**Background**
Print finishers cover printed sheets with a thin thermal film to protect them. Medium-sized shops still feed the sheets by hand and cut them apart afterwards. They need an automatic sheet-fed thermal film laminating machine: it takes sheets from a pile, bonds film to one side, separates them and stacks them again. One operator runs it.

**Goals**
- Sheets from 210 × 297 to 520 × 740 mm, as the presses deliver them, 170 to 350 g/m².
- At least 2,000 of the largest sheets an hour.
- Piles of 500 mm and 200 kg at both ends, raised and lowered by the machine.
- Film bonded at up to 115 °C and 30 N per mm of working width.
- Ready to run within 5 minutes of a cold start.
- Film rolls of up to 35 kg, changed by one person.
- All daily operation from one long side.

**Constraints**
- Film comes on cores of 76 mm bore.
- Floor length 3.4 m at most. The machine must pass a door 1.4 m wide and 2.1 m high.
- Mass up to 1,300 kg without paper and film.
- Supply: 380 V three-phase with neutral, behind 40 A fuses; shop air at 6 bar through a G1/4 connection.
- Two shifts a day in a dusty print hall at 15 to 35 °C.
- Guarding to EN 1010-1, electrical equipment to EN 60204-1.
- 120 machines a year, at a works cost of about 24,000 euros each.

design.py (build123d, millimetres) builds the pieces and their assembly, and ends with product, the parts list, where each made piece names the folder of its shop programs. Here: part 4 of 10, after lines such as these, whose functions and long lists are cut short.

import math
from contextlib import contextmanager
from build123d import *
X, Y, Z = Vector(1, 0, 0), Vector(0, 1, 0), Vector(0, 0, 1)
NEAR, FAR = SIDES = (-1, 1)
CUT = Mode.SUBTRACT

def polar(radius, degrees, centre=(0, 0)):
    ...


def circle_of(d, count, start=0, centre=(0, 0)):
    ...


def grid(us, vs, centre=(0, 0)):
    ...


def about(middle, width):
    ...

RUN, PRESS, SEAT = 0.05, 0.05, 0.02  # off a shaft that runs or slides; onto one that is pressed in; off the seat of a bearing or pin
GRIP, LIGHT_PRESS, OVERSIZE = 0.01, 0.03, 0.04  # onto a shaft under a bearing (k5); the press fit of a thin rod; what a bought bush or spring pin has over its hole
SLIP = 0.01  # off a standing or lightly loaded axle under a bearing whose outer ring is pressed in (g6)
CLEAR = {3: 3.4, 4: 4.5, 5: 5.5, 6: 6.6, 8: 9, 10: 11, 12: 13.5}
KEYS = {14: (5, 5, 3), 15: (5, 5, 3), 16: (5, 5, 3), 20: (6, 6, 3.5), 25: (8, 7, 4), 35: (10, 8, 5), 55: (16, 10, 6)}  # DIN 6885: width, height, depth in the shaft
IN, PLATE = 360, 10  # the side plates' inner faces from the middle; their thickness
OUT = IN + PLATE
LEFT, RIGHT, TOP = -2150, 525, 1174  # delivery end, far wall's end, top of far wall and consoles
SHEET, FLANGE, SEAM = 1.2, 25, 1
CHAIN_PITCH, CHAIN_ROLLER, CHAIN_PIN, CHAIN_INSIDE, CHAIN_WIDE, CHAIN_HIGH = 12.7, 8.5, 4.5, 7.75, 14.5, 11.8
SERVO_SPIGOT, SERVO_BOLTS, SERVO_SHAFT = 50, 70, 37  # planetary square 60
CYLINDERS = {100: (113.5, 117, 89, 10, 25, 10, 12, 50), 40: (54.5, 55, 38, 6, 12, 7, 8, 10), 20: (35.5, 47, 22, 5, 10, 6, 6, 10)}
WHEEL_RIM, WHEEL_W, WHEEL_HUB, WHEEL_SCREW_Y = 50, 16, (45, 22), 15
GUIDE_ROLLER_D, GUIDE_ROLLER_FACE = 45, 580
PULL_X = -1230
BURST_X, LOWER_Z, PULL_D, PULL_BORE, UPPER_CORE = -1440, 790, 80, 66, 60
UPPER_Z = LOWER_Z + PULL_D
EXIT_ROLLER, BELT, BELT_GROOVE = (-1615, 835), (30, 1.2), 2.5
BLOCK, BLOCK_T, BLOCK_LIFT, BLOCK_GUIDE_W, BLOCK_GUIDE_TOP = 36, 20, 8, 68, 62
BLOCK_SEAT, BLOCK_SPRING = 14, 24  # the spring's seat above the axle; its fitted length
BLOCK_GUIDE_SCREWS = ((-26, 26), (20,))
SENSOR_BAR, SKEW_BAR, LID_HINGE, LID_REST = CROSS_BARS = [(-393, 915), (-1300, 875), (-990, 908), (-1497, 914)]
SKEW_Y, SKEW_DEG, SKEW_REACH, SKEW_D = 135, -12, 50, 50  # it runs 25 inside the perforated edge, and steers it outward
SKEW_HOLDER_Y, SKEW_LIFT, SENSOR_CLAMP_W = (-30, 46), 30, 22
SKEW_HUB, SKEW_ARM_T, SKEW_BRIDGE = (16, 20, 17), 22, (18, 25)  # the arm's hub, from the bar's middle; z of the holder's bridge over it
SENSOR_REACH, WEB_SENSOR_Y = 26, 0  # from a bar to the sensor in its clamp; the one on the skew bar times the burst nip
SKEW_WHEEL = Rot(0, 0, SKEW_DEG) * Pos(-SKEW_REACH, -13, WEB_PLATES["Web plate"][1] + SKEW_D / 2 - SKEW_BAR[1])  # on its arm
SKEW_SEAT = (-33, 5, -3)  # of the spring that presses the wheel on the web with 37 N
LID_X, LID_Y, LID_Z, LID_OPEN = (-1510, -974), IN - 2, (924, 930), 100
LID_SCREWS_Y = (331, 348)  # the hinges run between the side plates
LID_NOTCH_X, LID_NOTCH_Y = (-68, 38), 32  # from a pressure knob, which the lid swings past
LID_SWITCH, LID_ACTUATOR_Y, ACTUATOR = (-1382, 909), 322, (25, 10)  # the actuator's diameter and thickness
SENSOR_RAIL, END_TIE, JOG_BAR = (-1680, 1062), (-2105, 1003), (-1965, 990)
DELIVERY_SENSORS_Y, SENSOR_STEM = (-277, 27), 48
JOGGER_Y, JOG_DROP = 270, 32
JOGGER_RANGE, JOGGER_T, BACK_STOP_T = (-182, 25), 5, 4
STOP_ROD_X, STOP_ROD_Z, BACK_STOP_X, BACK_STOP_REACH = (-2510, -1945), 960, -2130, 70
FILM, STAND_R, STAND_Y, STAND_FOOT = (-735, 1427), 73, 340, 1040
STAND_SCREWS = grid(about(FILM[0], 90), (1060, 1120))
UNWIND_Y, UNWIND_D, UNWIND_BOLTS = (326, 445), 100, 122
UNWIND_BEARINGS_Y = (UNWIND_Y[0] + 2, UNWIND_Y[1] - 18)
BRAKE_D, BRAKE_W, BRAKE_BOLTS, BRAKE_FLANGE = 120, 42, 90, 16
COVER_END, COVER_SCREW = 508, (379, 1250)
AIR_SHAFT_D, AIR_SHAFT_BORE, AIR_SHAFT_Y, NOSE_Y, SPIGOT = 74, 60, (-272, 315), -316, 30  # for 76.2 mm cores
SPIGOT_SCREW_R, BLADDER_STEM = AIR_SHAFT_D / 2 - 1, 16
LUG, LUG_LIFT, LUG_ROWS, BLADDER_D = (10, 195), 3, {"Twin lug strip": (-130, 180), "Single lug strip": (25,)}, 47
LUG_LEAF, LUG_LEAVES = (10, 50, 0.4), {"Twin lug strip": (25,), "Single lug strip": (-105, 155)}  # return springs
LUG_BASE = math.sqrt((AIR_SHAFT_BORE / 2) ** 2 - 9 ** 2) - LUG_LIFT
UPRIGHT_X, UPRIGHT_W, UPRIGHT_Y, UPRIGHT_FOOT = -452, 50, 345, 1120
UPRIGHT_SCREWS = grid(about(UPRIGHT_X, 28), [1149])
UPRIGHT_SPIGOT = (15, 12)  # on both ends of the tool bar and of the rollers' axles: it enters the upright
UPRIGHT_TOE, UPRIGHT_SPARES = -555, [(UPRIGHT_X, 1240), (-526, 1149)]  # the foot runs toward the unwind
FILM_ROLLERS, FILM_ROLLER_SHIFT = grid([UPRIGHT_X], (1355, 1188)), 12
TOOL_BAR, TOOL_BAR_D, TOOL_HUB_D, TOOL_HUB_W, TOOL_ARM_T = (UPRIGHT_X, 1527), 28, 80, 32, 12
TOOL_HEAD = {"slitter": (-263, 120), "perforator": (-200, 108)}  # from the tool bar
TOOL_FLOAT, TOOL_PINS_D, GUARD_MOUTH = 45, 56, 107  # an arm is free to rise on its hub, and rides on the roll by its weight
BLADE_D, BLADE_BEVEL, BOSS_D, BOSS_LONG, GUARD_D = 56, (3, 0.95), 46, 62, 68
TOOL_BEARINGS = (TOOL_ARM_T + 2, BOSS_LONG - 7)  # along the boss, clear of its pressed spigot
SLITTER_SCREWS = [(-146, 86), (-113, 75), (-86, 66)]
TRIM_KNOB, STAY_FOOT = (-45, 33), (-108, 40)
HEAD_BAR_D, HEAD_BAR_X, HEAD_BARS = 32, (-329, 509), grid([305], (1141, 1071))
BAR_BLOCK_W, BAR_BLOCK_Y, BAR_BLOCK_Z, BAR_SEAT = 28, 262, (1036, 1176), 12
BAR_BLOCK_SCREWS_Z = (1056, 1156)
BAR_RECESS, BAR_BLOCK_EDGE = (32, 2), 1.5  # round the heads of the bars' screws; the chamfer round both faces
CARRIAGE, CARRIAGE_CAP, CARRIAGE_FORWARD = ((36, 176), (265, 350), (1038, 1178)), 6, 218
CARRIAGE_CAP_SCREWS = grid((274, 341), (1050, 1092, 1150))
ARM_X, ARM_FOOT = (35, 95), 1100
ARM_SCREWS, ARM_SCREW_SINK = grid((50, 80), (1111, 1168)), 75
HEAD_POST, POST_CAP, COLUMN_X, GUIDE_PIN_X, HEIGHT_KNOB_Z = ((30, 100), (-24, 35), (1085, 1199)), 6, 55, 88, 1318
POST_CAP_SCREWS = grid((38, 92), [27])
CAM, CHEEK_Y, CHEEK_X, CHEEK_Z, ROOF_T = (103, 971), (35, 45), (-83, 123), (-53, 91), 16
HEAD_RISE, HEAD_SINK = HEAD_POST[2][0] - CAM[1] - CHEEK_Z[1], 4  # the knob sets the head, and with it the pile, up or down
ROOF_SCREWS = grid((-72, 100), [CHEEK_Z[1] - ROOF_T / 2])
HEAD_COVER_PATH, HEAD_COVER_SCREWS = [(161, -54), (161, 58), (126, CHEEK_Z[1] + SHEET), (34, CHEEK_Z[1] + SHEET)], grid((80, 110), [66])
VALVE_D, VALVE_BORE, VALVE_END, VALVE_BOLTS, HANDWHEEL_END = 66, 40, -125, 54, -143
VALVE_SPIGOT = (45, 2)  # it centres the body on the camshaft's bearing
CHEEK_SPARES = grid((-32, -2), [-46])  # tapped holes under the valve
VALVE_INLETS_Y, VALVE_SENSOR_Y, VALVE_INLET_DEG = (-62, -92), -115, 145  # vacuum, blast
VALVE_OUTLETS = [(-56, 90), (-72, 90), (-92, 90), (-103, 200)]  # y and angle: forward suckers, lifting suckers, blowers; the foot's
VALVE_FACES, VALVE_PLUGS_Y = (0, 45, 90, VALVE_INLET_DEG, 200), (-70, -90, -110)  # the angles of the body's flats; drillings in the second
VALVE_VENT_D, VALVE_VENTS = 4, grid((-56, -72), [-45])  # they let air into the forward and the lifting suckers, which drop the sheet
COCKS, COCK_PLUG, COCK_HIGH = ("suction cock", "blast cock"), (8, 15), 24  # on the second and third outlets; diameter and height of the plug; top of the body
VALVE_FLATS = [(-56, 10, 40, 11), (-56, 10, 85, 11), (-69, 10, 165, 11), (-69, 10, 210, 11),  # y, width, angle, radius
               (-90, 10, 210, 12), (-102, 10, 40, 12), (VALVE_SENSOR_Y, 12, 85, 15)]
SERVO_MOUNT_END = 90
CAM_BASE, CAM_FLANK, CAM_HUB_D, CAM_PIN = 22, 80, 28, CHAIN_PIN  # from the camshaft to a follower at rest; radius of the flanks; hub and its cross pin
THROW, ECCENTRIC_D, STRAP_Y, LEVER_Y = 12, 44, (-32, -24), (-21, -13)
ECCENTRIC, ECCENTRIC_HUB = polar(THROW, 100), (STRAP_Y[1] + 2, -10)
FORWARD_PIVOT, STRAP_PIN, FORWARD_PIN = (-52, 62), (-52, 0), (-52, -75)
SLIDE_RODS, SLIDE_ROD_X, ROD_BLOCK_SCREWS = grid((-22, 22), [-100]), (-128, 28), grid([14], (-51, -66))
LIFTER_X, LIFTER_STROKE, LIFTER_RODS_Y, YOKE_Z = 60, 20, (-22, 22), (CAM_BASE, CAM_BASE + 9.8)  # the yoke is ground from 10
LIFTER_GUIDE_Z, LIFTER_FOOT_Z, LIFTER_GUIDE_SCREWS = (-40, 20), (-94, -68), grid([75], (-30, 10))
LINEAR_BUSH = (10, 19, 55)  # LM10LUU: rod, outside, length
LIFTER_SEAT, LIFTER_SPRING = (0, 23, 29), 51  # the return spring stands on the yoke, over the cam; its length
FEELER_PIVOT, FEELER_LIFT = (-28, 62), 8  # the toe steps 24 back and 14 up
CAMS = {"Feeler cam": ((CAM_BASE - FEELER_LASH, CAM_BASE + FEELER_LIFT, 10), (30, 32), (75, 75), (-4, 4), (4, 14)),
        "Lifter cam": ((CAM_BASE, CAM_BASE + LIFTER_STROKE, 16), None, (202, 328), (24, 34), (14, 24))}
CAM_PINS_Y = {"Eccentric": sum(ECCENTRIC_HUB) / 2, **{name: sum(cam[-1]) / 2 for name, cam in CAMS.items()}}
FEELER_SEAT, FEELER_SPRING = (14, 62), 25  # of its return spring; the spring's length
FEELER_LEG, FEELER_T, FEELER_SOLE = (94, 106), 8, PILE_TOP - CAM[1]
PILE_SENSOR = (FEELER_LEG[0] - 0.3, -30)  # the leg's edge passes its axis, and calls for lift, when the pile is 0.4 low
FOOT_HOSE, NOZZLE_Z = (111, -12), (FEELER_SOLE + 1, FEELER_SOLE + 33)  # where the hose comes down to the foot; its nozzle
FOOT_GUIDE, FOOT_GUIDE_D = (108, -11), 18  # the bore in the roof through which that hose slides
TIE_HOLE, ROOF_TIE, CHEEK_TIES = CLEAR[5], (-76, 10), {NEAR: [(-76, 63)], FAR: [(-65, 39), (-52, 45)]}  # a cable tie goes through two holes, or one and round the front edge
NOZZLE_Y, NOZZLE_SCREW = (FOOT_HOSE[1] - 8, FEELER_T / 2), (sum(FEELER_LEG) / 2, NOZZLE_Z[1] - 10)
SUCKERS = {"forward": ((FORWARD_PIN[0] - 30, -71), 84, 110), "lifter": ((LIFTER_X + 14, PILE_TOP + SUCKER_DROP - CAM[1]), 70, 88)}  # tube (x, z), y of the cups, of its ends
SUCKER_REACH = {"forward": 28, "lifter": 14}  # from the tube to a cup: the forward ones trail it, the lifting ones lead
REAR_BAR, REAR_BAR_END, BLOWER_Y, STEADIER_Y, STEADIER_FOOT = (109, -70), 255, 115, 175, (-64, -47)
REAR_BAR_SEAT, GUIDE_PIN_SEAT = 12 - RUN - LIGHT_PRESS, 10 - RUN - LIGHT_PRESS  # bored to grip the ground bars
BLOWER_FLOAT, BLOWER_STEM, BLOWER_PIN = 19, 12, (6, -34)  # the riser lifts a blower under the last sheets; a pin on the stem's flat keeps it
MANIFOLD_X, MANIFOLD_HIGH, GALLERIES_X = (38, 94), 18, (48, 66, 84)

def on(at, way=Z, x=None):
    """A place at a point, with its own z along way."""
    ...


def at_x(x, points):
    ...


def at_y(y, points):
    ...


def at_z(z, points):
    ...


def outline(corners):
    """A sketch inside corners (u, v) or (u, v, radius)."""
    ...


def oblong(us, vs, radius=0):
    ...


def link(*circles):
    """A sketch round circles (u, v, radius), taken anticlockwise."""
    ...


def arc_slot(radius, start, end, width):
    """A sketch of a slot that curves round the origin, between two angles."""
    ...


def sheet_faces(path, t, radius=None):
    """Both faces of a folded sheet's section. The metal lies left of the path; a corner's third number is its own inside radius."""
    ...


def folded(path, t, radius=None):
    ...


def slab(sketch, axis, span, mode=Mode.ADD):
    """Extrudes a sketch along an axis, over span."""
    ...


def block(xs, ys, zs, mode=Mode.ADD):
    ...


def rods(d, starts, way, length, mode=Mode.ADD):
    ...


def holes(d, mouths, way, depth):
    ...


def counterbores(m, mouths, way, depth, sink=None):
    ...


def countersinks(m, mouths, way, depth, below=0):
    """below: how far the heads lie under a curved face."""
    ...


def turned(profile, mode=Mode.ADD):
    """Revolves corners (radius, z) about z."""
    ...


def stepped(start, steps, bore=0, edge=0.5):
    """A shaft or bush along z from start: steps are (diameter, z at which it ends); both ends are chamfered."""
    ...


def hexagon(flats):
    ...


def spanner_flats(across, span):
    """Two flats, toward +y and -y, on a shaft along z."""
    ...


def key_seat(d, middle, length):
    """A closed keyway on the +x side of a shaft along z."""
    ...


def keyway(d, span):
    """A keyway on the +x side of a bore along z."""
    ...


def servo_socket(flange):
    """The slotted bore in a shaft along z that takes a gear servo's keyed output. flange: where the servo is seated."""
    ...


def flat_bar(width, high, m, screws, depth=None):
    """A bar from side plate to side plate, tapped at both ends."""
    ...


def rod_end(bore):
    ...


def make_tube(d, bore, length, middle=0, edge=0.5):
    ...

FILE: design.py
def make_guide_spacer():
    with BuildPart() as spacer:
        slab(oblong(about(0, BLOCK_GUIDE_W), (-22, BLOCK_GUIDE_TOP - 10), 4), "y", about(0, BLOCK_T))
        slab(link((0, -30, 12), (0, BLOCK_LIFT, 12)), "y", about(0, BLOCK_T), CUT)
        holes(CLEAR[6], at_y(-BLOCK_T / 2, grid(*BLOCK_GUIDE_SCREWS)), Y, BLOCK_T)
    return spacer.part


def make_bearing_block():
    """A wheel axle runs in it; the upper pull roller's standing axle is pressed in."""
    with BuildPart() as slider:
        slab(oblong(about(0, BLOCK - 0.1), about(0, BLOCK), 5), "y", about(0, BLOCK_T - 0.2))
        holes(20 - SEAT, [(0, -BLOCK_T / 2, 0)], Y, BLOCK_T)
        holes(16.5, [(0, 0, BLOCK_SEAT)], Z, BLOCK / 2)
    return slider.part


def make_pressure_knob():
    with BuildPart() as knob:
        stepped(0, [(12, 90), (34, 108), (58, 140)], edge=1)
        holes(8, at_z(108, circle_of(62, 14)), Z, 32)
        turned([(22, 139), (23, 139), (23, 140), (22, 140)], CUT)  # seam of the cap
    return knob.part


def make_lock_nut():
    with BuildPart() as nut:
        stepped(0, [(20, 36), (52, 46)], bore=12, edge=1)
    return nut.part


def make_thumb_screw():
    with BuildPart() as screw:
        stepped(0, [(12, 40), (9, 64), (19, 83)], edge=1)
    return screw.part


def make_pinch_wheel():
    with BuildPart() as wheel:
        stepped(-WHEEL_W / 2, [(WHEEL_RIM, WHEEL_W / 2), WHEEL_HUB], bore=25, edge=0)
        holes(6, [(0, 0, WHEEL_SCREW_Y)], Y, WHEEL_HUB[0] / 2)
    return wheel.part


def make_exit_belt():
    wheels = [(0, 0, PULL_D / 2 - BELT_GROOVE), (EXIT_ROLLER[0] - BURST_X, EXIT_ROLLER[1] - LOWER_Z, GUIDE_ROLLER_D / 2)]
    with BuildPart() as belt:
        slab(link(*[(x, z, r + BELT[1]) for x, z, r in wheels]), "y", about(0, BELT[0]))
        slab(link(*wheels), "y", about(0, BELT[0]), CUT)
    return belt.part


def make_skew_holder():
    """A fork that is clamped on the bar. Its bridge bears the spring, and stops the arm either way."""
    (inner, outer), (half, wide, _), (x, y, _) = SKEW_HOLDER_Y, SKEW_HUB, SKEW_SEAT
    tongue = [(-half, y + 12, 6), (x - 12, y + 12, 6), (x - 12, y - 12, 6), (-half, y - 12, 6)]
    with BuildPart() as holder:
        slab(outline([(-half, inner), (half, inner), (half, outer), (-half, outer), *tongue]), "z", (-half, SKEW_BRIDGE[1]))
        block((2 * x, half), about(0, 2 * wide + 0.4), (-half, SKEW_BRIDGE[0]), CUT)
        holes(20, [(0, inner, 0)], Y, outer - inner)
        holes(6, [(0, (wide + outer) / 2, 0)], Z, SKEW_BRIDGE[1])
        holes(16.5, [SKEW_SEAT], Z, BLOCK_SPRING)
    return holder.part


def make_skew_arm():
    """It rocks on the bar, in the holder's fork."""
    foot, slope, (half, wide, top) = SKEW_WHEEL.position.Z - 10, math.tan(math.radians(SKEW_DEG)), SKEW_HUB
    back, front = [tuple((SKEW_WHEEL * Pos(-10, y)).position)[:2] for y in (SKEW_ARM_T, 0)]
    roots = [(-half, y + (-half - x) * slope, 5.5) for x, y in (back, front)]
    with BuildPart() as arm:
        slab(outline([(-half, -wide), (half, -wide), (half, wide), (-half, wide), roots[0], back, front, roots[1]]), "z", (foot, top))
        block((-2 * SKEW_REACH, -half), about(0, 60), (0, top), CUT)
        holes(20, [(0, -wide, 0)], Y, 2 * wide)
        holes(16.5, [SKEW_SEAT], Z, -SKEW_SEAT[2])
        with Locations(SKEW_WHEEL * Rot(90, 0, 0)):
            Cylinder(3, 2 * SKEW_ARM_T + 2, mode=CUT)
    return arm.part


def make_shoulder_screw():
    with BuildPart() as screw:
        stepped(-9, [(6, 0), (8 - RUN, 12.4), (13, 18)])
        slab(hexagon(4), "z", (15, 18), CUT)
    return screw.part


def make_sensor_clamp():
    with BuildPart() as clamp:
        slab(outline([(-16, -16), (38, -16), (38, 8), (12, 8, 3), (12, 16), (-16, 16)]), "z", about(0, SENSOR_CLAMP_W))
        holes(20, [(0, 0, -SENSOR_CLAMP_W / 2)], Z, SENSOR_CLAMP_W)
        holes(6, [(0, 0, 0)], Y, 16)
        holes(12, [(SENSOR_REACH, -16, 0)], Y, 32)
    return clamp.part


def make_lid():
    with BuildPart() as lid:
        slab(oblong(LID_X, about(0, 2 * LID_Y), 8), "z", LID_Z)
        for side, place in zip(SIDES, block_places((PULL_X, UPPER_Z))):
            slab(oblong([PULL_X + x for x in LID_NOTCH_X], (place.position.Y - side * LID_NOTCH_Y, side * OUT), 6), "z", LID_Z, CUT)
        holes(CLEAR[5], [(LID_SWITCH[0], LID_ACTUATOR_Y, LID_Z[0])], Z, 10)
        holes(CLEAR[5], at_z(LID_Z[0], [(LID_HINGE[0] - 22, side * y) for side in SIDES for y in LID_SCREWS_Y]), Z, 10)
    return lid.part


def make_notch_cover():
    """It fills a notch of the lid. It lies under the lock nut, and its lip keeps it square on the block guide"""
    edge, half = BLOCK_GUIDE_W / 2, LID_NOTCH_Y - 5
    with BuildPart() as cover:
        slab(oblong((LID_NOTCH_X[0] + 5, edge - 3), (-half, half), 3), "z", (0, SHEET))
        slab(folded([(0, 0), (edge, 0), (edge, -10)], SHEET), "y", about(0, BLOCK_T - 2))
        holes(CLEAR[12], [(0, 0, 0)], Z, SHEET)
    return cover.part


def make_lid_hinge():
    with BuildPart() as knuckle:
        slab(oblong((-32, 16), about(0, 32), 3), "y", about(0, 40))
        holes(20, [(0, -20, 0)], Y, 40)
        holes(5, at_z(16, grid([-22], about(0, LID_SCREWS_Y[1] - LID_SCREWS_Y[0]))), -Z, 16)
    return knuckle.part


def make_lid_switch():
    with BuildPart() as switch:
        slab(oblong(about(0, 36), about(0, 26), 3), "y", (-17, 0))
        holes(CLEAR[5], at_y(0, grid(about(0, 22), [0])), -Y, 17)
    return switch.part


# ---- Delivery


def make_sensor_rail():
    with BuildPart() as rail:
        flat_bar(30, 20, 6, grid(about(0, 16), [0]))
        holes(12, [(0, y, -10) for y in DELIVERY_SENSORS_Y], Z, 20)
    return rail.part


def make_sensor_stem():
    with BuildPart() as stem:
        stepped(-SENSOR_STEM, [(18, 0), (9.4, 3.5), (12, 20)], bore=6)
        holes(12, [(0, 0, -SENSOR_STEM)], Z, 25)
    return stem.part


def make_end_tie():
    with BuildPart() as tie:
        flat_bar(15, 40, 8, grid([0], about(0, 20)))
    return tie.part


def make_jogger_bar():
    with BuildPart() as bar:
        flat_bar(20, 20, 12, [(0, 0)])
        holes(6 - SEAT, [(0, side * (JOGGER_Y - rod_end(20) + JOGGER_RANGE[1] + 3), -10) for side in SIDES], Z, 20)
    return bar.part


def make_jogger_slider():
    bolts = about(0, CYLINDERS[20][2])
    with BuildPart() as slider:
        block(about(0, 40), (-20, 0), (-JOG_DROP - 20, 20))
        block(about(0, 20.1), (-20, 0), about(0, 20.1), CUT)
        holes(6, [(0, -10, 0)], Z, 20)
        counterbores(5, [(u, -20, v - JOG_DROP) for u, v in zip(bolts, bolts)], Y, 20)
    return slider.part


def make_jogger_plate():
    half = [(95, -152, 5), (95, -60, 5), (20, -60, 5), (20, 8, 3), (10.2, 8), (10.2, -10.3)]
    with BuildPart() as plate:
        slab(outline(half + [(-p[0], *p[1:]) for p in half[::-1]]), "y", (0, JOGGER_T))
        holes(CLEAR[6], [(0, 0, -JOG_DROP)], Y, JOGGER_T)
    return plate.part


def make_stop_rod_clamp():
    drop = STOP_ROD_Z - JOG_BAR[1]
    with BuildPart() as clamp:
        block(about(0, 40), about(0, 30), (drop - 18, 20))
        block(about(0, 20.1), about(0, 30), about(0, 20.1), CUT)
        block(about(0, 40), about(0, 16.1), about(drop, 16.1), CUT)
        holes(6, [(0, 0, 0)], Z, 20)
        holes(6, [(0, 0, drop)], -Z, 20)
    return clamp.part


def make_stop_rod():
    with BuildPart() as rod:
        block(STOP_ROD_X, about(0, 16), about(0, 16))
        holes(6 - SEAT, [(STOP_ROD_X[0] + 7, 0, -8)], Z, 16)
    return rod.part


def make_back_stop_slider():
    with BuildPart() as slider:
        block((-24, 0), about(0, 44), (-18, 16))
        block((-24, 0), about(0, 16.1), about(0, 16.1), CUT)
        holes(6, [(-12, 0, 3)], -Y, 22)
        holes(5, at_z(-18, grid([-12], about(0, 30))), Z, 14)
    return slider.part


def make_back_stop():
    """It can be screwed on either way round: turned back, it takes the longest sheets."""
    with BuildPart() as plate:
        slab(folded([(BACK_STOP_REACH, -122), (BACK_STOP_REACH, -18), (-24, -18)], BACK_STOP_T, 1.5 * BACK_STOP_T), "y", about(0, 190))
        for side in SIDES:
            block((-24, BACK_STOP_REACH), (side * 35, side * 95), (-45, -18), CUT)
        holes(CLEAR[5], at_z(-18, grid([-12], about(0, 30))), -Z, BACK_STOP_T)
    return plate.part


# ---- Film unwind, slitter and perforator


def arch(centre, radius, foot):
    (x, z), r = centre, radius
    return [(x + r, foot), (x + r, z + r, r), (x - r, z + r, r), (x - r, foot)]


def make_unwind_stand():
    with BuildPart() as stand:
        slab(outline(arch(FILM, STAND_R, STAND_FOOT)), "y", (STAND_Y, IN))
        for d, points in ((UNWIND_D, [FILM]), (8, circle_of(UNWIND_BOLTS, 4, 0, FILM)), (12, STAND_SCREWS), (6, grid(about(FILM[0], 32), [1320]))):
            holes(d, at_y(STAND_Y, points), Y, IN - STAND_Y)
    return stand.part


def make_cover_bar():
    half = STAND_R - SHEET
    with BuildPart() as bar:
        block((-half, half), (IN, IN + 30), about(0, 15))
        for side in SIDES:
            holes(6, [(side * half, COVER_SCREW[0], 0)], X * -side, 19)
    return bar.part


def unwind_cover_path():
    return [(x, z, *[r - SHEET for r in radius]) for x, z, *radius in arch(FILM, STAND_R, TOP)]


def make_unwind_cover_rim():
    with BuildPart() as rim:
        slab(folded(unwind_cover_path(), SHEET), "y", (IN, COVER_END))
        holes(CLEAR[6], [(FILM[0] - STAND_R, *COVER_SCREW)], X, 2 * STAND_R)
    return rim.part


def make_unwind_cover_back():
    with BuildPart() as back:
        slab(outline(arch(FILM, STAND_R - SHEET, TOP)), "y", (COVER_END - SHEET, COVER_END))
        with Locations(*at_y(COVER_END, grid([FILM[0]], range(1380, 1470, 15)))):
            Box(80, 10, 5, mode=CUT)  # vents of the brake
    return back.part


def make_unwind_housing():
    with BuildPart() as housing:
        stepped(UNWIND_Y[0], [(2 * STAND_R, STAND_Y), (UNWIND_D - RUN, UNWIND_Y[1])], bore=70, edge=1.5)
        holes(80 - SEAT, [(0, 0, UNWIND_BEARINGS_Y[0] + 18)], -Z, 20)  # housing seat 6208
        holes(80 - SEAT, [(0, 0, UNWIND_BEARINGS_Y[1])], Z, 18)
        counterbores(8, at_z(UNWIND_Y[0], circle_of(UNWIND_BOLTS, 4)), Z, STAND_Y - UNWIND_Y[0])
        holes(5, at_z(UNWIND_Y[1], circle_of(BRAKE_BOLTS, 4, 45)), -Z, 14)
    return housing.part


def make_unwind_spindle():
    end = UNWIND_Y[1] + BRAKE_W + 2
    with BuildPart() as spindle:
        stepped(AIR_SHAFT_Y[1] - SPIGOT, [(AIR_SHAFT_BORE + 1 + PRESS, AIR_SHAFT_Y[1]), (50, UNWIND_BEARINGS_Y[0]), (40 + GRIP, UNWIND_Y[1]), (20, end)])
        key_seat(20, UNWIND_Y[1] + BRAKE_W / 2, 25)
        tap_spigot(FAR)
        holes(8, [(0, 0, end)], -Z, 22)
    return spindle.part


def make_powder_brake():
    with BuildPart() as case:
        fins = [(BRAKE_D - 14 * (k % 2), 6 * k + 6) for k in range(BRAKE_W // 6)]
        stepped(0, fins, bore=48.1)
        holes(66, [(0, 0, 0)], Z, 1)
        counterbores(5, at_z(BRAKE_W, circle_of(BRAKE_BOLTS, 4, 45)), -Z, BRAKE_W, BRAKE_W - BRAKE_FLANGE)
    return case.part


def make_powder_brake_hub():
    with BuildPart() as hub:
        stepped(0, [(48, BRAKE_W + 2)], bore=20)
        keyway(20, (0, BRAKE_W + 2))
    return hub.part


def lug_outline(middle, play=0):
    width, length = LUG
    return link(*[(0, z, (width - play) / 2) for z in about(middle, length - width)])


def lug_rows():
    """Piece and angle of each row of lugs round the air shaft."""
    return [(name, 120 * k + 60 * n - 10) for k in range(3) for n, name in enumerate(LUG_ROWS)]


def spigot_screws(side):
    """The heads of the two screws that pin the tube to its nose (near) or spindle (far)"""
    z = AIR_SHAFT_Y[side == FAR] - side * SPIGOT / 2
    return [on((0, way * SPIGOT_SCREW_R, z), Y * way) for way in SIDES]


def tap_spigot(side):
    for head in spigot_screws(side):
        holes(6, [head.position], -head.z_axis.direction, 23)


def make_air_shaft_tube():
    with BuildPart() as tube:
        stepped(AIR_SHAFT_Y[0], [(AIR_SHAFT_D, AIR_SHAFT_Y[1])], bore=AIR_SHAFT_BORE)
        for end, way in zip(AIR_SHAFT_Y, (Z, -Z)):
            holes(AIR_SHAFT_BORE + 1, [(0, 0, end)], way, SPIGOT)
        for name, angle in lug_rows():
            for middle in LUG_ROWS[name]:
                extrude(Rot(0, 0, angle) * (Plane.YZ * lug_outline(middle)), amount=AIR_SHAFT_D, dir=(*polar(1, angle), 0), mode=CUT)
        for head in spigot_screws(NEAR) + spigot_screws(FAR):
            countersinks(6, [head.position], -head.z_axis.direction, 8, AIR_SHAFT_D / 2 - SPIGOT_SCREW_R)
    return tube.part


def make_lug_strip(name):
    middles, foot, top = LUG_ROWS[name], BLADDER_D / 2, AIR_SHAFT_D / 2 - 0.5
    with BuildPart() as strip:
        ends = [end for z in middles for end in about(z, LUG[1] + 10)] + [end for z in LUG_LEAVES[name] for end in about(z, LUG_LEAF[1] + 10)]
        block((foot, LUG_BASE), about(0, 18), (min(ends), max(ends)))
        for z in LUG_LEAVES[name]:
            slab(oblong(about(0, LUG_LEAF[0] + 0.4), about(z, LUG_LEAF[1] + 3), 2), "x", (LUG_BASE - 1, LUG_BASE), CUT)
        for middle in middles:
            slab(lug_outline(middle, 0.1), "x", (foot, top))
            with Locations(*[(top, 0, middle + 10 * k) for k in range(-8, 9)]):
                Box(2, LUG[0], 4, mode=CUT)
    return strip.part


def make_lug_spring():
    width, length, thick = LUG_LEAF
    foot, crown = LUG_BASE - 1, math.sqrt((AIR_SHAFT_BORE / 2) ** 2 - (width / 2) ** 2) - thick + 0.2
    with BuildPart() as leaf:
        slab(folded([(foot, length / 2), (foot, length / 2 - 5), (crown, 3), (crown, -3), (foot, 5 - length / 2), (foot, -length / 2)], thick, 6), "y", about(0, width))
    return leaf.part


def make_bladder():
    start, end = AIR_SHAFT_Y[0] + SPIGOT, AIR_SHAFT_Y[1] - SPIGOT
    with BuildPart() as bladder:
        stepped(NOSE_Y + 4, [(BLADDER_STEM - 0.1, start), (BLADDER_D, end)], edge=0)
        holes(12, [(0, 0, NOSE_Y)], Z, 19)  # the valve screws into the stem, and seals on its end
        holes(BLADDER_D - 6, [(0, 0, start + 15)], Z, end - start - 30)
        holes(4, [(0, 0, NOSE_Y)], Z, 100)
    return bladder.part


def make_air_shaft_nose():
    """It comes off to change the bladder."""
    shoulder, spigot, bore = AIR_SHAFT_Y[0], (AIR_SHAFT_BORE + 1 - RUN) / 2, BLADDER_STEM / 2
    with BuildPart() as nose:
        turned([(bore, NOSE_Y), (16, NOSE_Y), (AIR_SHAFT_D / 2, shoulder - 4, 6), (AIR_SHAFT_D / 2, shoulder), (spigot, shoulder),
                (spigot, shoulder + SPIGOT - 1), (spigot - 1, shoulder + SPIGOT), (bore, shoulder + SPIGOT)])
        holes(22, [(0, 0, NOSE_Y)], Z, 4)
        tap_spigot(NEAR)
    return nose.part


def make_air_valve():
    with BuildPart() as valve:
        stepped(-12, [(12, 0), (15, 4)], bore=5)
    return valve.part


def make_upright():
    *post, (heel, _) = arch(TOOL_BAR, UPRIGHT_W / 2, UPRIGHT_FOOT)
    with BuildPart() as upright:
        slab(outline([*post, (heel, TOP, 5), (UPRIGHT_TOE, TOP, 5), (UPRIGHT_TOE, UPRIGHT_FOOT, 5)]), "y", about(0, IN - UPRIGHT_Y))
        holes(CLEAR[10], at_y(-10, UPRIGHT_SCREWS), Y, 20)
        holes(CLEAR[8], at_y(-10, UPRIGHT_SPARES), Y, 20)
        holes(UPRIGHT_SPIGOT[0], at_y(-10, [TOOL_BAR] + FILM_ROLLERS), Y, 20)
    return upright.part


def tool_hub_screws():
    return circle_of(TOOL_PINS_D, 2, 90)


def make_tool_hub():
    with BuildPart() as hub:
        stepped(0, [(TOOL_HUB_D, TOOL_HUB_W)], bore=TOOL_BAR_D, edge=1.5)
        holes(6, at_z(TOOL_HUB_W, tool_hub_screws()), -Z, 16)
        holes(8, [(0, 0, 20)], (*polar(1, -22), 0), TOOL_HUB_D / 2)
    return hub.part


def tool_arm(corners):
    slab(outline(corners), "y", (0, TOOL_ARM_T))
    rods(TOOL_HUB_D, [(0, 0, 0)], Y, TOOL_ARM_T)
    holes(TOOL_BAR_D, [(0, 0, 0)], Y, TOOL_ARM_T)
    for start in (90, 270):  # the slots' ends bear on the hub's shoulder screws
        slab(arc_slot(TOOL_PINS_D / 2, start + 0.6, start + TOOL_FLOAT - 0.6, 8.6), "y", (0, TOOL_ARM_T), CUT)


def tool_eye(tool):
    rods(50, at_y(0, [TOOL_HEAD[tool]]), Y, TOOL_ARM_T)
    holes(30, at_y(0, [TOOL_HEAD[tool]]), Y, TOOL_ARM_T)


def make_slitter_arm():
    with BuildPart() as arm:
        tool_arm([(10, 20), (-105, 96, 200), (-180, 116, 10), (-185, 76, 10), (-95, 18, 100), (-20, -25)])
        holes(8, at_y(0, SLITTER_SCREWS), Y, TOOL_ARM_T)
        holes(6, at_y(0, [TRIM_KNOB, STAY_FOOT]), Y, TOOL_ARM_T)
    return arm.part


def make_slitter_slide():
    with BuildPart() as arm:
        slab(outline([(-62, 72, 12), (-112, 95, 150), (-200, 128, 200), (-263, 132), (-263, 100), (-201, 84, 100), (-72, 45, 12)]), "y", (0, TOOL_ARM_T))
        tool_eye("slitter")
        slab(link((*SLITTER_SCREWS[2], 4.5), (-188, 100, 4.5)), "y", (0, TOOL_ARM_T), CUT)
        holes(5, at_y(0, circle_of(40, 2, 0, TOOL_HEAD["slitter"])), Y, TOOL_ARM_T)
    return arm.part


def make_slitter_stay():
    with BuildPart() as stay:
        slab(link((*SLITTER_SCREWS[0], 8), (*STAY_FOOT, 7)), "y", (-3, 0))
        rods(12, at_y(0, [STAY_FOOT]), Y, TOOL_ARM_T)
        holes(CLEAR[8], at_y(-3, SLITTER_SCREWS[:1]), Y, 3)
        holes(CLEAR[6], at_y(-3, [STAY_FOOT]), Y, 3 + TOOL_ARM_T)
    return stay.part

def make_arm_knob():
    with BuildPart() as knob:
        stepped(-10, [(6, 0), (12, 8), (22, 16)], edge=1)
    return knob.part


def make_perforator_arm():
    with BuildPart() as arm:
        tool_arm([(0, 20), (-43, 48, 200), (-138, 102, 200), (-200, 122), (-208, 90), (-150, 52, 100), (-20, -25)])
        tool_eye("perforator")
        holes(8, [(-138, 0, 73)], Y, TOOL_ARM_T)
    return arm.part


def make_tool_boss():
    with BuildPart() as boss:
        stepped(0, [(30 + PRESS, TOOL_ARM_T), (BOSS_D, BOSS_LONG)], bore=18, edge=1)
        holes(22.5, [(0, 0, 0)], Z, TOOL_BEARINGS[0])
        holes(22 - GRIP, [(0, 0, z) for z in TOOL_BEARINGS], Z, 7)  # seats of two 608 (M7)
    return boss.part


def make_tool_spindle():
    with BuildPart() as spindle:
        stepped(-17, [(12, -12), (28, -8), (11, TOOL_BEARINGS[0] - RUN), (8 - SLIP, BOSS_LONG)], edge=0.3)  # it slides through two 608
        holes(6, [(0, 0, -17)], Z, 17)
        holes(5, [(0, 0, BOSS_LONG)], -Z, 13)
    return spindle.part


def make_slitter_blade():
    with BuildPart() as blade:
        turned([(6.05, 0), (BLADE_D / 2 - BLADE_BEVEL[0], 0), (BLADE_D / 2, BLADE_BEVEL[1]), (BLADE_D / 2, 1), (6.05, 1)])
    return blade.part


def make_perforating_wheel():
    with BuildPart() as wheel:
        add(make_slitter_blade())
        holes(4, at_z(0, circle_of(BLADE_D - 1, 30)), Z, 1)
    return wheel.part


def make_blade_clamp():
    with BuildPart() as clamp:
        stepped(0, [(44, 6)], bore=CLEAR[6], edge=1)
        holes(12.1, [(0, 0, 0)], Z, 4.2)
        holes(5, at_z(0, circle_of(28, 2, 80)), Z, 6)  # for a pin spanner
    return clamp.part


def make_blade_guard():
    with BuildPart() as guard:
        stepped(-24, [(GUARD_D, 0)], bore=16)
        holes(GUARD_D - 6, [(0, 0, -4)], -Z, 20)
        with Locations(Rot(0, 0, GUARD_MOUTH) * Pos(44, 0, 0)):
            Box(40, GUARD_D, 60, mode=CUT)  # the mouth, toward the film
        holes(CLEAR[5], at_z(-4, circle_of(40, 2)), Z, 4)
    return guard.part


# ---- Suction head: bars, carriage and height screw


def make_bar_block():
    """Drawn for the right end; it is turned over for the left."""
    half, bars = (BAR_BLOCK_Z[1] - BAR_BLOCK_Z[0]) / 2, [(y, z - bars_middle()) for y, z in HEAD_BARS]
    with BuildPart() as end:
        slab(outline([(IN, -half), (IN, half), (BAR_BLOCK_Y, half, 14), (BAR_BLOCK_Y, -half, 14)]), "x", about(0, BAR_BLOCK_W))
        chamfer(end.faces().filter_by(Axis.X).edges(), BAR_BLOCK_EDGE)
        holes(HEAD_BAR_D, at_x(-BAR_BLOCK_W / 2, bars), X, BAR_SEAT)
        holes(BAR_RECESS[0], at_x(BAR_BLOCK_W / 2, bars), -X, BAR_RECESS[1])
        countersinks(10, at_x(BAR_BLOCK_W / 2 - BAR_RECESS[1], bars), -X, BAR_BLOCK_W)
        holes(10, [(0, IN, z - bars_middle()) for z in BAR_BLOCK_SCREWS_Z], -Y, 20)
    return end.part


def bars_middle():
    return (HEAD_BARS[0][1] + HEAD_BARS[1][1]) / 2


def make_carriage():
    xs, ys, zs = CARRIAGE
    with BuildPart() as carriage:
        block(*CARRIAGE)
        holes(HEAD_BAR_D, at_x(xs[0], HEAD_BARS), X, xs[1] - xs[0])
        counterbores(8, at_y(ys[1], ARM_SCREWS), -Y, ys[1] - ys[0], ARM_SCREW_SINK)
        holes(8, [(ARM_X[1], HEAD_BARS[0][0], zs[1])], -Z, 30)
        for x, way in zip(xs, (X, -X)):
            holes(5, at_x(x, CARRIAGE_CAP_SCREWS), way, 13)
    return carriage.part


def make_carriage_cap():
    with BuildPart() as cap:
        block(about(0, CARRIAGE_CAP), *CARRIAGE[1:])
        holes(HEAD_BAR_D + 0.2, at_x(-5, HEAD_BARS), X, 10)
        holes(CLEAR[5], at_x(-5, CARRIAGE_CAP_SCREWS), X, 10)
    return cap.part


def make_head_arm():
    foot, top = HEAD_POST[2]
    with BuildPart() as arm:
        block(*HEAD_POST)
        block(ARM_X, (0, CARRIAGE[1][0]), (ARM_FOOT, CARRIAGE[2][1]))
        holes(8, at_y(CARRIAGE[1][0], ARM_SCREWS), -Y, 22)
        holes(28, [(COLUMN_X, 0, foot)], Z, top - 10 - foot)
        holes(12.5, [(COLUMN_X, 0, top)], -Z, 10)
        holes(37, [(COLUMN_X, 0, top)], -Z, 4.1)
        holes(10, [(GUIDE_PIN_X, 0, foot)], Z, top - foot)
        holes(5, at_z(top, POST_CAP_SCREWS), -Z, 18)
    return arm.part


def make_post_cap():
    with BuildPart() as cap:
        block(*HEAD_POST[:2], (0, POST_CAP))
        holes(28, [(COLUMN_X, 0, 0)], Z, POST_CAP)
        holes(10.5, [(GUIDE_PIN_X, 0, 0)], Z, POST_CAP)
        countersinks(5, at_z(POST_CAP, POST_CAP_SCREWS), -Z, POST_CAP)
    return cap.part


def make_height_screw():
    with BuildPart() as screw:
        stepped(-74, [(12, -4.1), (36, -0.1), (28 - RUN, 42), (22, HEIGHT_KNOB_Z - HEAD_POST[2][1]), (14, HEIGHT_KNOB_Z - HEAD_POST[2][1] + 30)])
    return screw.part


def make_height_knob():
    with BuildPart() as knob:
        stepped(0, [(36, 22), (75, 28), (69, 31), (75, 37), (69, 40), (75, 46), (69, 49), (75, 55)], edge=2)
        holes(5, at_z(22, circle_of(76, 20)), Z, 36)
        holes(14, [(0, 0, 0)], Z, 32)
        holes(6, [(0, 0, 10)], Y, 20)
    return knob.part


def make_head_column():
    with BuildPart() as column:
        stepped(-ROOF_T, [(16, -4), (13, 0), (28 - RUN, 103)], edge=1)
        spanner_flats(24, (0, 8))
        holes(12, [(0, 0, 30)], Z, 73)
    return column.part


def make_guide_pin():
    length = HEAD_POST[2][1] + POST_CAP + HEAD_SINK - CAM[1] - CHEEK_Z[1]
    with BuildPart() as pin:
        stepped(-ROOF_T, [(10 - RUN, length)])
        holes(6, [(0, 0, length)], -Z, 18)
    return pin.part


# ---- Suction head: case, camshaft and valve


def cheek_screws(side):
    return circle_of(VALVE_BOLTS, 2, 20) if side == NEAR else circle_of(SERVO_BOLTS, 4, 45)


def make_head_cheek(side):
    (front, rear), (low, high), ys = CHEEK_X, CHEEK_Z, [side * y for y in CHEEK_Y]
    with BuildPart() as cheek:
        slab(outline([(front, low, 4), (0, low, 3), (0, -76, 4), (28, -76, 4), (28, low, 3), (95, low, 3), (95, -85, 8), (rear, -85, 8), (rear, high, 3), (front, high, 4)]), "y", ys)
        countersinks(6, at_y(ys[1], ROOF_SCREWS + ROD_BLOCK_SCREWS + LIFTER_GUIDE_SCREWS), Y * -side, 10)
        for d, points in ((28, [(0, 0)]), (10 - SEAT * (side == FAR), [FORWARD_PIVOT, FEELER_PIVOT]), (REAR_BAR_SEAT, [REAR_BAR]), (5, HEAD_COVER_SCREWS), (TIE_HOLE, CHEEK_TIES[side])):
            holes(d, at_y(ys[0], points), Y * side, 10)
        if side == FAR:
            holes(12, at_y(ys[0], [PILE_SENSOR]), Y, 10)
        else:
            holes(VALVE_SPIGOT[0], [(0, ys[1], 0)], Y, VALVE_SPIGOT[1] + 0.2)
            holes(5, at_y(ys[1], CHEEK_SPARES), Y, 10)
        holes(32 - SEAT, [(0, ys[1], 0)], Y * -side, 9)  # seat of a 6002
        countersinks(5, at_y(ys[0], cheek_screws(side)), Y * side, 10)
    return cheek.part


def between_cheeks(xs, zs, screws):
    block(xs, about(0, 2 * CHEEK_Y[0]), zs)
    for side in SIDES:
        holes(6, at_y(side * CHEEK_Y[0], screws), Y * -side, 14)


def manifold_screws():
    return [((GALLERIES_X[0] + GALLERIES_X[1]) / 2, -14), ((GALLERIES_X[1] + GALLERIES_X[2]) / 2, 14)]


def make_head_roof():
    with BuildPart() as roof:
        between_cheeks((CHEEK_X[0], CHEEK_X[1] - 3), (CHEEK_Z[1] - ROOF_T, CHEEK_Z[1]), ROOF_SCREWS)
        for d, points in ((16, [(COLUMN_X - CAM[0], 0)]), (GUIDE_PIN_SEAT, [(GUIDE_PIN_X - CAM[0], 0)]), (5, manifold_screws()), (FOOT_GUIDE_D, [FOOT_GUIDE]), (TIE_HOLE, [ROOF_TIE])):
            holes(d, at_z(CHEEK_Z[1], points), -Z, ROOF_T)
        holes(14, at_y(0, [FEELER_SEAT]), Z, FEELER_SPRING)
        holes(16.5, [LIFTER_SEAT], Z, LIFTER_SPRING)
    return roof.part


def make_head_cover():
    with BuildPart() as cover:
        slab(folded(HEAD_COVER_PATH, SHEET), "y", about(0, 2 * CHEEK_Y[1]))
        holes(CLEAR[5], at_z(CHEEK_Z[1], manifold_screws()), Z, SHEET)
        holes(FOOT_GUIDE_D + 4, at_z(CHEEK_Z[1], [FOOT_GUIDE]), Z, SHEET)  # its edge stands back from the hose
    return cover.part


def make_head_cover_side():
    foot, front = HEAD_COVER_PATH[0][1], HEAD_COVER_PATH[-1][0]
    with BuildPart() as side:
        slab(outline(sheet_faces(HEAD_COVER_PATH, SHEET)[0] + [(front, -40), (77, -40), (77, -12), (112, -12), (130, -30), (130, foot)]), "y", about(0, SHEET))
        holes(CLEAR[5], at_y(-1, HEAD_COVER_SCREWS), Y, 2)
    return side.part


def make_manifold():
    with BuildPart() as manifold:
        block(MANIFOLD_X, about(0, 44), (0, MANIFOLD_HIGH))
        holes(8, at_y(-22, grid(GALLERIES_X, [7])), Y, 44)
        holes(8, at_z(7, grid(GALLERIES_X, [0])), Z, MANIFOLD_HIGH)
        counterbores(5, at_z(MANIFOLD_HIGH, manifold_screws()), -Z, MANIFOLD_HIGH)
    return manifold.part


def make_barb(m, hose, bore):
    with BuildPart() as barb:
        stepped(-6, [(m, 2), (hose, 2 * m), (hose + 1, 2.5 * m)])
        slab(hexagon(hose + 3), "z", (0, 5))
        holes(bore, [(0, 0, -6)], Z, 3 * m + 6)
    return barb.part


def make_camshaft():
    end = SERVO_MOUNT_END - 9
    with BuildPart() as shaft:
        stepped(HANDWHEEL_END + 7, [(15, CHEEK_Y[1]), (20, CHEEK_Y[1] + 1), (28, end)])
        servo_socket(SERVO_MOUNT_END)
        key_seat(15, VALVE_END + 6, 28)
        holes(6, [(0, 0, HANDWHEEL_END)], Z, 27)
        holes(CAM_PIN, [(0, -10, y) for y in CAM_PINS_Y.values()], Y, 20)
    return shaft.part


def make_servo_mount():
    with BuildPart() as mount:
        slab(oblong(about(0, 60), about(0, 60), 4), "z", (CHEEK_Y[1], SERVO_MOUNT_END))
        holes(30, [(0, 0, 0)], Z, SERVO_MOUNT_END)
        holes(SERVO_SPIGOT, [(0, 0, SERVO_MOUNT_END)], -Z, 8)  # planetary square 60 mount
        holes(5, at_z(0, circle_of(SERVO_BOLTS, 4, 45)), Z, SERVO_MOUNT_END)
        holes(8, [(0, 0, SERVO_MOUNT_END - 27)], Y, 30)
    return mount.part


def valve_port(y, angle, radius=VALVE_D / 2):
    x, z = polar(1, angle)
    return on((radius * x, y, radius * z), (x, 0, z), Y)


def make_valve_body():
    r = VALVE_D / 2
    ridges = [polar(r / math.cos(math.radians(b - a) / 2), (a + b) / 2) for a, b in zip(VALVE_FACES, VALVE_FACES[1:])]
    ports = {16: grid(VALVE_INLETS_Y, [VALVE_INLET_DEG]), 8: VALVE_OUTLETS, 12: [(VALVE_SENSOR_Y, VALVE_INLET_DEG)], VALVE_VENT_D: VALVE_VENTS}
    with BuildPart() as valve:
        rods(VALVE_D, [(0, VALVE_END, 0)], Y, -CHEEK_Y[1] - VALVE_END)
        slab(outline([(0, 0), polar(r, VALVE_FACES[0]), *ridges, polar(r, VALVE_FACES[-1])]), "y", (VALVE_END, -CHEEK_Y[1]))
        rods(VALVE_SPIGOT[0] - SLIP, [(0, -CHEEK_Y[1], 0)], Y, VALVE_SPIGOT[1])
        holes(VALVE_BORE, [(0, 0, 0)], -Y, -VALVE_END)
        holes(5, at_y(-CHEEK_Y[1], cheek_screws(NEAR)), -Y, 14)
        for d, places in ports.items():
            for mouth in (valve_port(*place) for place in places):
                holes(d, [mouth.position], -mouth.z_axis.direction, 18)
        for mouth in (valve_port(y, VALVE_FACES[1]) for y in VALVE_PLUGS_Y):
            holes(3, [mouth.position], -mouth.z_axis.direction, 3)  # plugged drillings
    return valve.part


def make_cock():
    d, middle = COCK_PLUG
    with BuildPart() as body:
        stepped(-6, [(8, 2), (7, COCK_HIGH + 11), (8, COCK_HIGH + 15)])
        slab(Rot(0, 0, 30) * hexagon(14), "z", (0, COCK_HIGH))
        holes(5, [(0, 0, -6)], Z, COCK_HIGH + 21)
        holes(d, [(-7, 0, middle)], X, 14)
    return body.part


def make_cock_plug():
    d, middle = COCK_PLUG
    with BuildPart() as plug:
        rods(d - SEAT, [(-7, 0, middle)], X, 14)
        rods(d + 2, [(-7, 0, middle)], -X, 1.5)
        slab(link((0, middle, 5), (0, middle + 11, 2.5)), "x", (7, 14))
        holes(5, [(0, 0, 0)], Z, COCK_HIGH)
    return plug.part


def make_valve_rotor():
    """Each flat joins an inlet to an outlet for its part of a turn; the last is the sensor's mark."""
    with BuildPart() as rotor:
        stepped(VALVE_END - 2, [(VALVE_BORE - RUN, -CHEEK_Y[1] - 1), (20, -CHEEK_Y[1])], bore=15)
        keyway(15, (VALVE_END - 2, -CHEEK_Y[1]))
        for y, width, angle, radius in VALVE_FLATS:
            with Locations(Rot(0, 0, angle) * Pos(radius + 10, 0, y)):
                Box(20, VALVE_BORE, width, mode=CUT)
    return rotor.part


def make_handwheel():
    with BuildPart() as wheel:
        turned([(3.3, HANDWHEEL_END + 3), (24, HANDWHEEL_END + 3), (26, HANDWHEEL_END), (32, HANDWHEEL_END, 2), (32, VALVE_END - 2, 2),
                (7.5, VALVE_END - 2), (7.5, HANDWHEEL_END + 7), (3.3, HANDWHEEL_END + 7)])
        slab(link((0, 0, KEYS[15][0] / 2), (10, 0, KEYS[15][0] / 2)), "z", (HANDWHEEL_END + 9, VALVE_END), CUT)  # keyway
    return wheel.part


def cam_arcs(name):
    """The track, anticlockwise: each arc's circle (x, z, radius) and the angles between which it runs. Base, ramp, flank, nose and dwell are tangent."""
    (base, top, nose), ramp, (start, end), _, _ = CAMS[name]
    radius, ramp_end = ramp or (base, 0)
    ramp_centre = polar(base - radius, 0)
    flank_centre = polar(radius - CAM_FLANK, ramp_end, ramp_centre)
    a, b, c = math.hypot(*flank_centre), CAM_FLANK - nose, top - nose
    flank_end = math.degrees(math.atan2(*flank_centre[::-1]) - math.acos((c * c - a * a - b * b) / (2 * a * b))) % 360
    nose_centre = polar(b, flank_end, flank_centre)
    peak = math.degrees(math.atan2(*nose_centre[::-1]))
    rise = [(ramp_centre, radius, 0, ramp_end)] * bool(ramp) + [(flank_centre, CAM_FLANK, ramp_end, flank_end), (nose_centre, nose, flank_end, peak)]

    def laid(zero, way):
        return [((*polar(v, zero + 90 * way, polar(u, zero)), r), *[zero + way * angle for angle in angles][::way]) for (u, v), r, *angles in rise][::way]

    dwell = [((0, 0, top), start, end)] * (end > start)
    return laid(start - peak, 1) + dwell + laid(end + peak, -1) + [((0, 0, base), end + peak, start - peak + 360)]


def cam_hub(ys):
    rods(CAM_HUB_D, [(0, ys[0], 0)], Y, ys[1] - ys[0])
    holes(15, [(0, -CHEEK_Y[0], 0)], Y, 2 * CHEEK_Y[0])
    holes(CAM_PIN, [(0, sum(ys) / 2, -CAM_HUB_D / 2)], Z, CAM_HUB_D)


def make_eccentric():
    with BuildPart() as eccentric:
        rods(ECCENTRIC_D - RUN, at_y(STRAP_Y[0] - 0.1, [ECCENTRIC]), Y, 8.2)
        rods(ECCENTRIC_D + 10, at_y(STRAP_Y[1] + 0.1, [ECCENTRIC]), Y, 1.9)
        cam_hub(ECCENTRIC_HUB)
    return eccentric.part


def make_eccentric_washer():
    with BuildPart() as washer:
        stepped(-CHEEK_Y[0] - 1, [(20, -CHEEK_Y[0] + 0.6), (40, STRAP_Y[0] - 0.1)], bore=15.1, edge=0)
    return washer.part


def make_cam(name):
    *_, track, hub = CAMS[name]
    arcs = [Edge.make_three_point_arc(*[polar(circle[2], angle, circle) for angle in (a, (a + b) / 2, b)]) for circle, a, b in cam_arcs(name)]
    with BuildPart() as cam:
        slab(Face(Wire(arcs)), "y", track)
        cam_hub(hub)
        fillet([edge for edge in cam.edges().filter_by(GeomType.CIRCLE) if edge.is_interior], 1)
    return cam.part


# ---- Suction head: suckers, feeler and blowers


def make_eccentric_strap():
    with BuildPart() as strap:
        slab(link((*ECCENTRIC, ECCENTRIC_D / 2 + 6), (*STRAP_PIN, 9)), "y", STRAP_Y)
        holes(ECCENTRIC_D, at_y(0, [ECCENTRIC]), -Y, 40)
        holes(8 + RUN, at_y(0, [STRAP_PIN]), -Y, 40)
        holes(2.5, at_y(sum(STRAP_Y) / 2, [ECCENTRIC]), Z, ECCENTRIC_D)  # oil hole
    return strap.part


def lever_way():
    return (Vector(*FORWARD_PIN) - Vector(*FORWARD_PIVOT)).normalized()


def make_forward_lever():
    inner, outer = [Vector(*FORWARD_PIN) + lever_way() * reach for reach in (-1, 4)]
    with BuildPart() as lever:
        slab(link((*FORWARD_PIVOT, 12), (outer.X, outer.Y, 9)), "y", LEVER_Y)
        slab(link((inner.X, inner.Y, 4.05), (outer.X, outer.Y, 4.05)), "y", LEVER_Y, CUT)
        holes(16, at_y(0, [FORWARD_PIVOT]), -Y, 40)
        holes(8 - SEAT, at_y(0, [STRAP_PIN]), -Y, 40)
    return lever.part


def make_lever_hub():
    """A bush that is pressed into a lever, and runs on a dowel between the cheeks"""
    return make_tube(16 + PRESS, 10 + RUN, 2 * CHEEK_Y[0] - 0.2)


def make_rod_block():
    with BuildPart() as holder:
        between_cheeks((0, SLIDE_ROD_X[1]), (-110, -44), ROD_BLOCK_SCREWS)
        holes(10 - LIGHT_PRESS, at_x(0, SLIDE_RODS), X, SLIDE_ROD_X[1])
    return holder.part


def make_forward_slider():
    (x, z), _, _ = SUCKERS["forward"]
    with BuildPart() as slider:
        block((x - 15, FORWARD_PIN[0] + 11), about(0, 64), (-110, z + 12))
        slab(link((FORWARD_PIN[0] - 15, sum(LEVER_Y) / 2, 4.5), (0, sum(LEVER_Y) / 2, 4.5)), "z", (-91, 0), CUT)
        holes(10 + RUN, at_x(0, SLIDE_RODS), -X, 15 - x)
        holes(14, [(x, -32, z)], Y, 64)
        holes(6, [(x, 0, z)], -X, 15)
        holes(8 - SEAT, at_y(-32, [FORWARD_PIN]), Y, 64)
    return slider.part


def make_lifter_guide():
    with BuildPart() as guide:
        between_cheeks((LIFTER_X - 13, LIFTER_X + 22), LIFTER_GUIDE_Z, LIFTER_GUIDE_SCREWS)
        for d, depth in (LINEAR_BUSH[1:], (12, LIFTER_GUIDE_Z[1] - LIFTER_GUIDE_Z[0])):  # bush seats LM10, each with a shoulder
            holes(d, at_z(LIFTER_GUIDE_Z[1], grid([LIFTER_X], LIFTER_RODS_Y)), -Z, depth)
    return guide.part


def make_linear_bush():
    rod, d, length = LINEAR_BUSH
    return make_tube(d - SEAT, rod + RUN, length, -length / 2)


def make_lifter_yoke():
    front, rear = about(LIFTER_X, 20)
    with BuildPart() as yoke:
        slab(outline([(front, -32, 4), (rear, -32, 4), (rear, 34, 4), (-30, 34, 3), (-30, 12, 3), (front, 12, 6)]), "z", YOKE_Z)
        block((front, rear), about(0, FEELER_T + 4), (YOKE_Z[1] - 3.5, YOKE_Z[1]), CUT)  # room for the feeler when the pile is low
        holes(16.5, [LIFTER_SEAT], Z, LIFTER_SPRING)
        holes(10 - LIGHT_PRESS, at_z(0, grid([LIFTER_X], LIFTER_RODS_Y)), Z, 40)
    return yoke.part


def make_lifter_foot():
    x, z = SUCKERS["lifter"][0]
    with BuildPart() as foot:
        block((LIFTER_X - 10, x + 13), about(0, 64), LIFTER_FOOT_Z)
        holes(10 - LIGHT_PRESS, at_z(0, grid([LIFTER_X], LIFTER_RODS_Y)), -Z, 100)
        holes(14, [(x, -32, z)], Y, 64)
        holes(6, [(x, 0, z)], Z, 20)
    return foot.part


def make_sucker_tube(kind):
    _, cup, end = SUCKERS[kind]
    with BuildPart() as tube:
        stepped(-end, [(14 - RUN, end)], bore=6)
        for side in SIDES:
            holes(8, [(0, 0, side * end)], Z * -side, 10)
        holes(5, [(0, 0, side * cup) for side in SIDES], Y, 7)
    return tube.part


def make_sucker(kind):
    ahead = -SUCKER_REACH[kind]
    with BuildPart() as sucker:
        slab(oblong((ahead - 16, 14), about(0, 28), 4), "z", (-20, 14))
        rods(28, [(ahead, 0, -20)], -Z, 22)
        rods(10, [(ahead, 0, -42)], -Z, 8)
        holes(14, [(0, -14, 0)], Y, 28)
        holes(6, [(0, 0, 0)], Z, 14)
        holes(4.5, [(ahead, 0, -50)], Z, 50)
        holes(5, [(0, 0, 0)], -X, 16 - ahead)  # cross passage
        holes(6, [(ahead - 16, 0, 0)], X, 6)  # its plug seats on the step
    return sucker.part


def make_suction_cup():
    with BuildPart() as cup:
        turned([(17, 0), (18, 0), (18, 1), (8, 6), (8, 14), (4.9, 14), (4.9, 4.5)])
    return cup.part


def make_feeler_foot(stock=0):
    """stock: what the blank has on the edge that is ground for the cam."""
    sole, face, (x, z), (shin, calf) = FEELER_SOLE, CAM_BASE, FEELER_SEAT, FEELER_LEG
    peg = [(x + 3, z), (x + 2, z + 5, 1), (x - 2, z + 5, 1), (x - 3, z)]
    eye = [(FEELER_PIVOT[0] + u, FEELER_PIVOT[1] + v, r) for u, v, r in ((6, 11.5, 15), (-12, 11.5, 11), (-12, -11.5, 11))]
    with BuildPart() as foot:
        slab(outline([(face - stock, -22, 3), (face + 10, -22, 3), (face + 16, 52.5, 8), (74, 52.5, 6), (shin, 32, 8), (shin, sole + 12, 8), (69, sole + 3, 2), (69, sole),
                      (calf, sole, 10), (calf, 52, 14), (74, 60.5, 20), (x + 9, z), *peg, (x - 9, z), *eye, (face - stock, 42, 6)]), "y", about(0, FEELER_T))
        for d, point in ((16, FEELER_PIVOT), (5, NOZZLE_SCREW)):
            holes(d, at_y(-FEELER_T / 2, [point]), Y, FEELER_T)
    return foot.part


def make_foot_nozzle():
    """It rides on the feeler's leg, and blows under the lifted sheet once the foot is down"""
    (shin, calf), jet = FEELER_LEG, (*FOOT_HOSE, NOZZLE_Z[0] + 6)
    with BuildPart() as nozzle:
        block((shin, FOOT_HOSE[0] + 8), NOZZLE_Y, NOZZLE_Z)
        block((shin, calf + 0.1), about(0, FEELER_T), NOZZLE_Z, CUT)
        holes(CLEAR[5], at_y(NOZZLE_Y[0], [NOZZLE_SCREW]), Y, 20)
        holes(8, [Vector(jet) - Z * 2.5], Z, 30)
        holes(4, [jet], -X, 20)
    return nozzle.part


def make_rear_bar():
    with BuildPart() as bar:
        stepped(CHEEK_Y[0] - CHEEK_Y[1], [(12 - RUN, REAR_BAR_END - CHEEK_Y[1])])
    return bar.part


def make_blower_holder():
    foot = BLOWER_PIN[1] - 4
    with BuildPart() as holder:
        slab(oblong((-14, 22), about(0, 30), 4), "z", (-16, 14))
        rods(20, [(4, 0, foot)], Z, -16 - foot)
        rods(32, [(4, 0, foot)], Z, 8)
        holes(12, [(0, -15, 0)], Y, 30)
        holes(6, [(0, 0, 0)], Z, 14)
        holes(BLOWER_STEM, [(4, 0, foot)], Z, -8.5 - foot)
        holes(CHAIN_PIN, [(4 + BLOWER_PIN[0], -16, BLOWER_PIN[1])], Y, 32)
    return holder.part
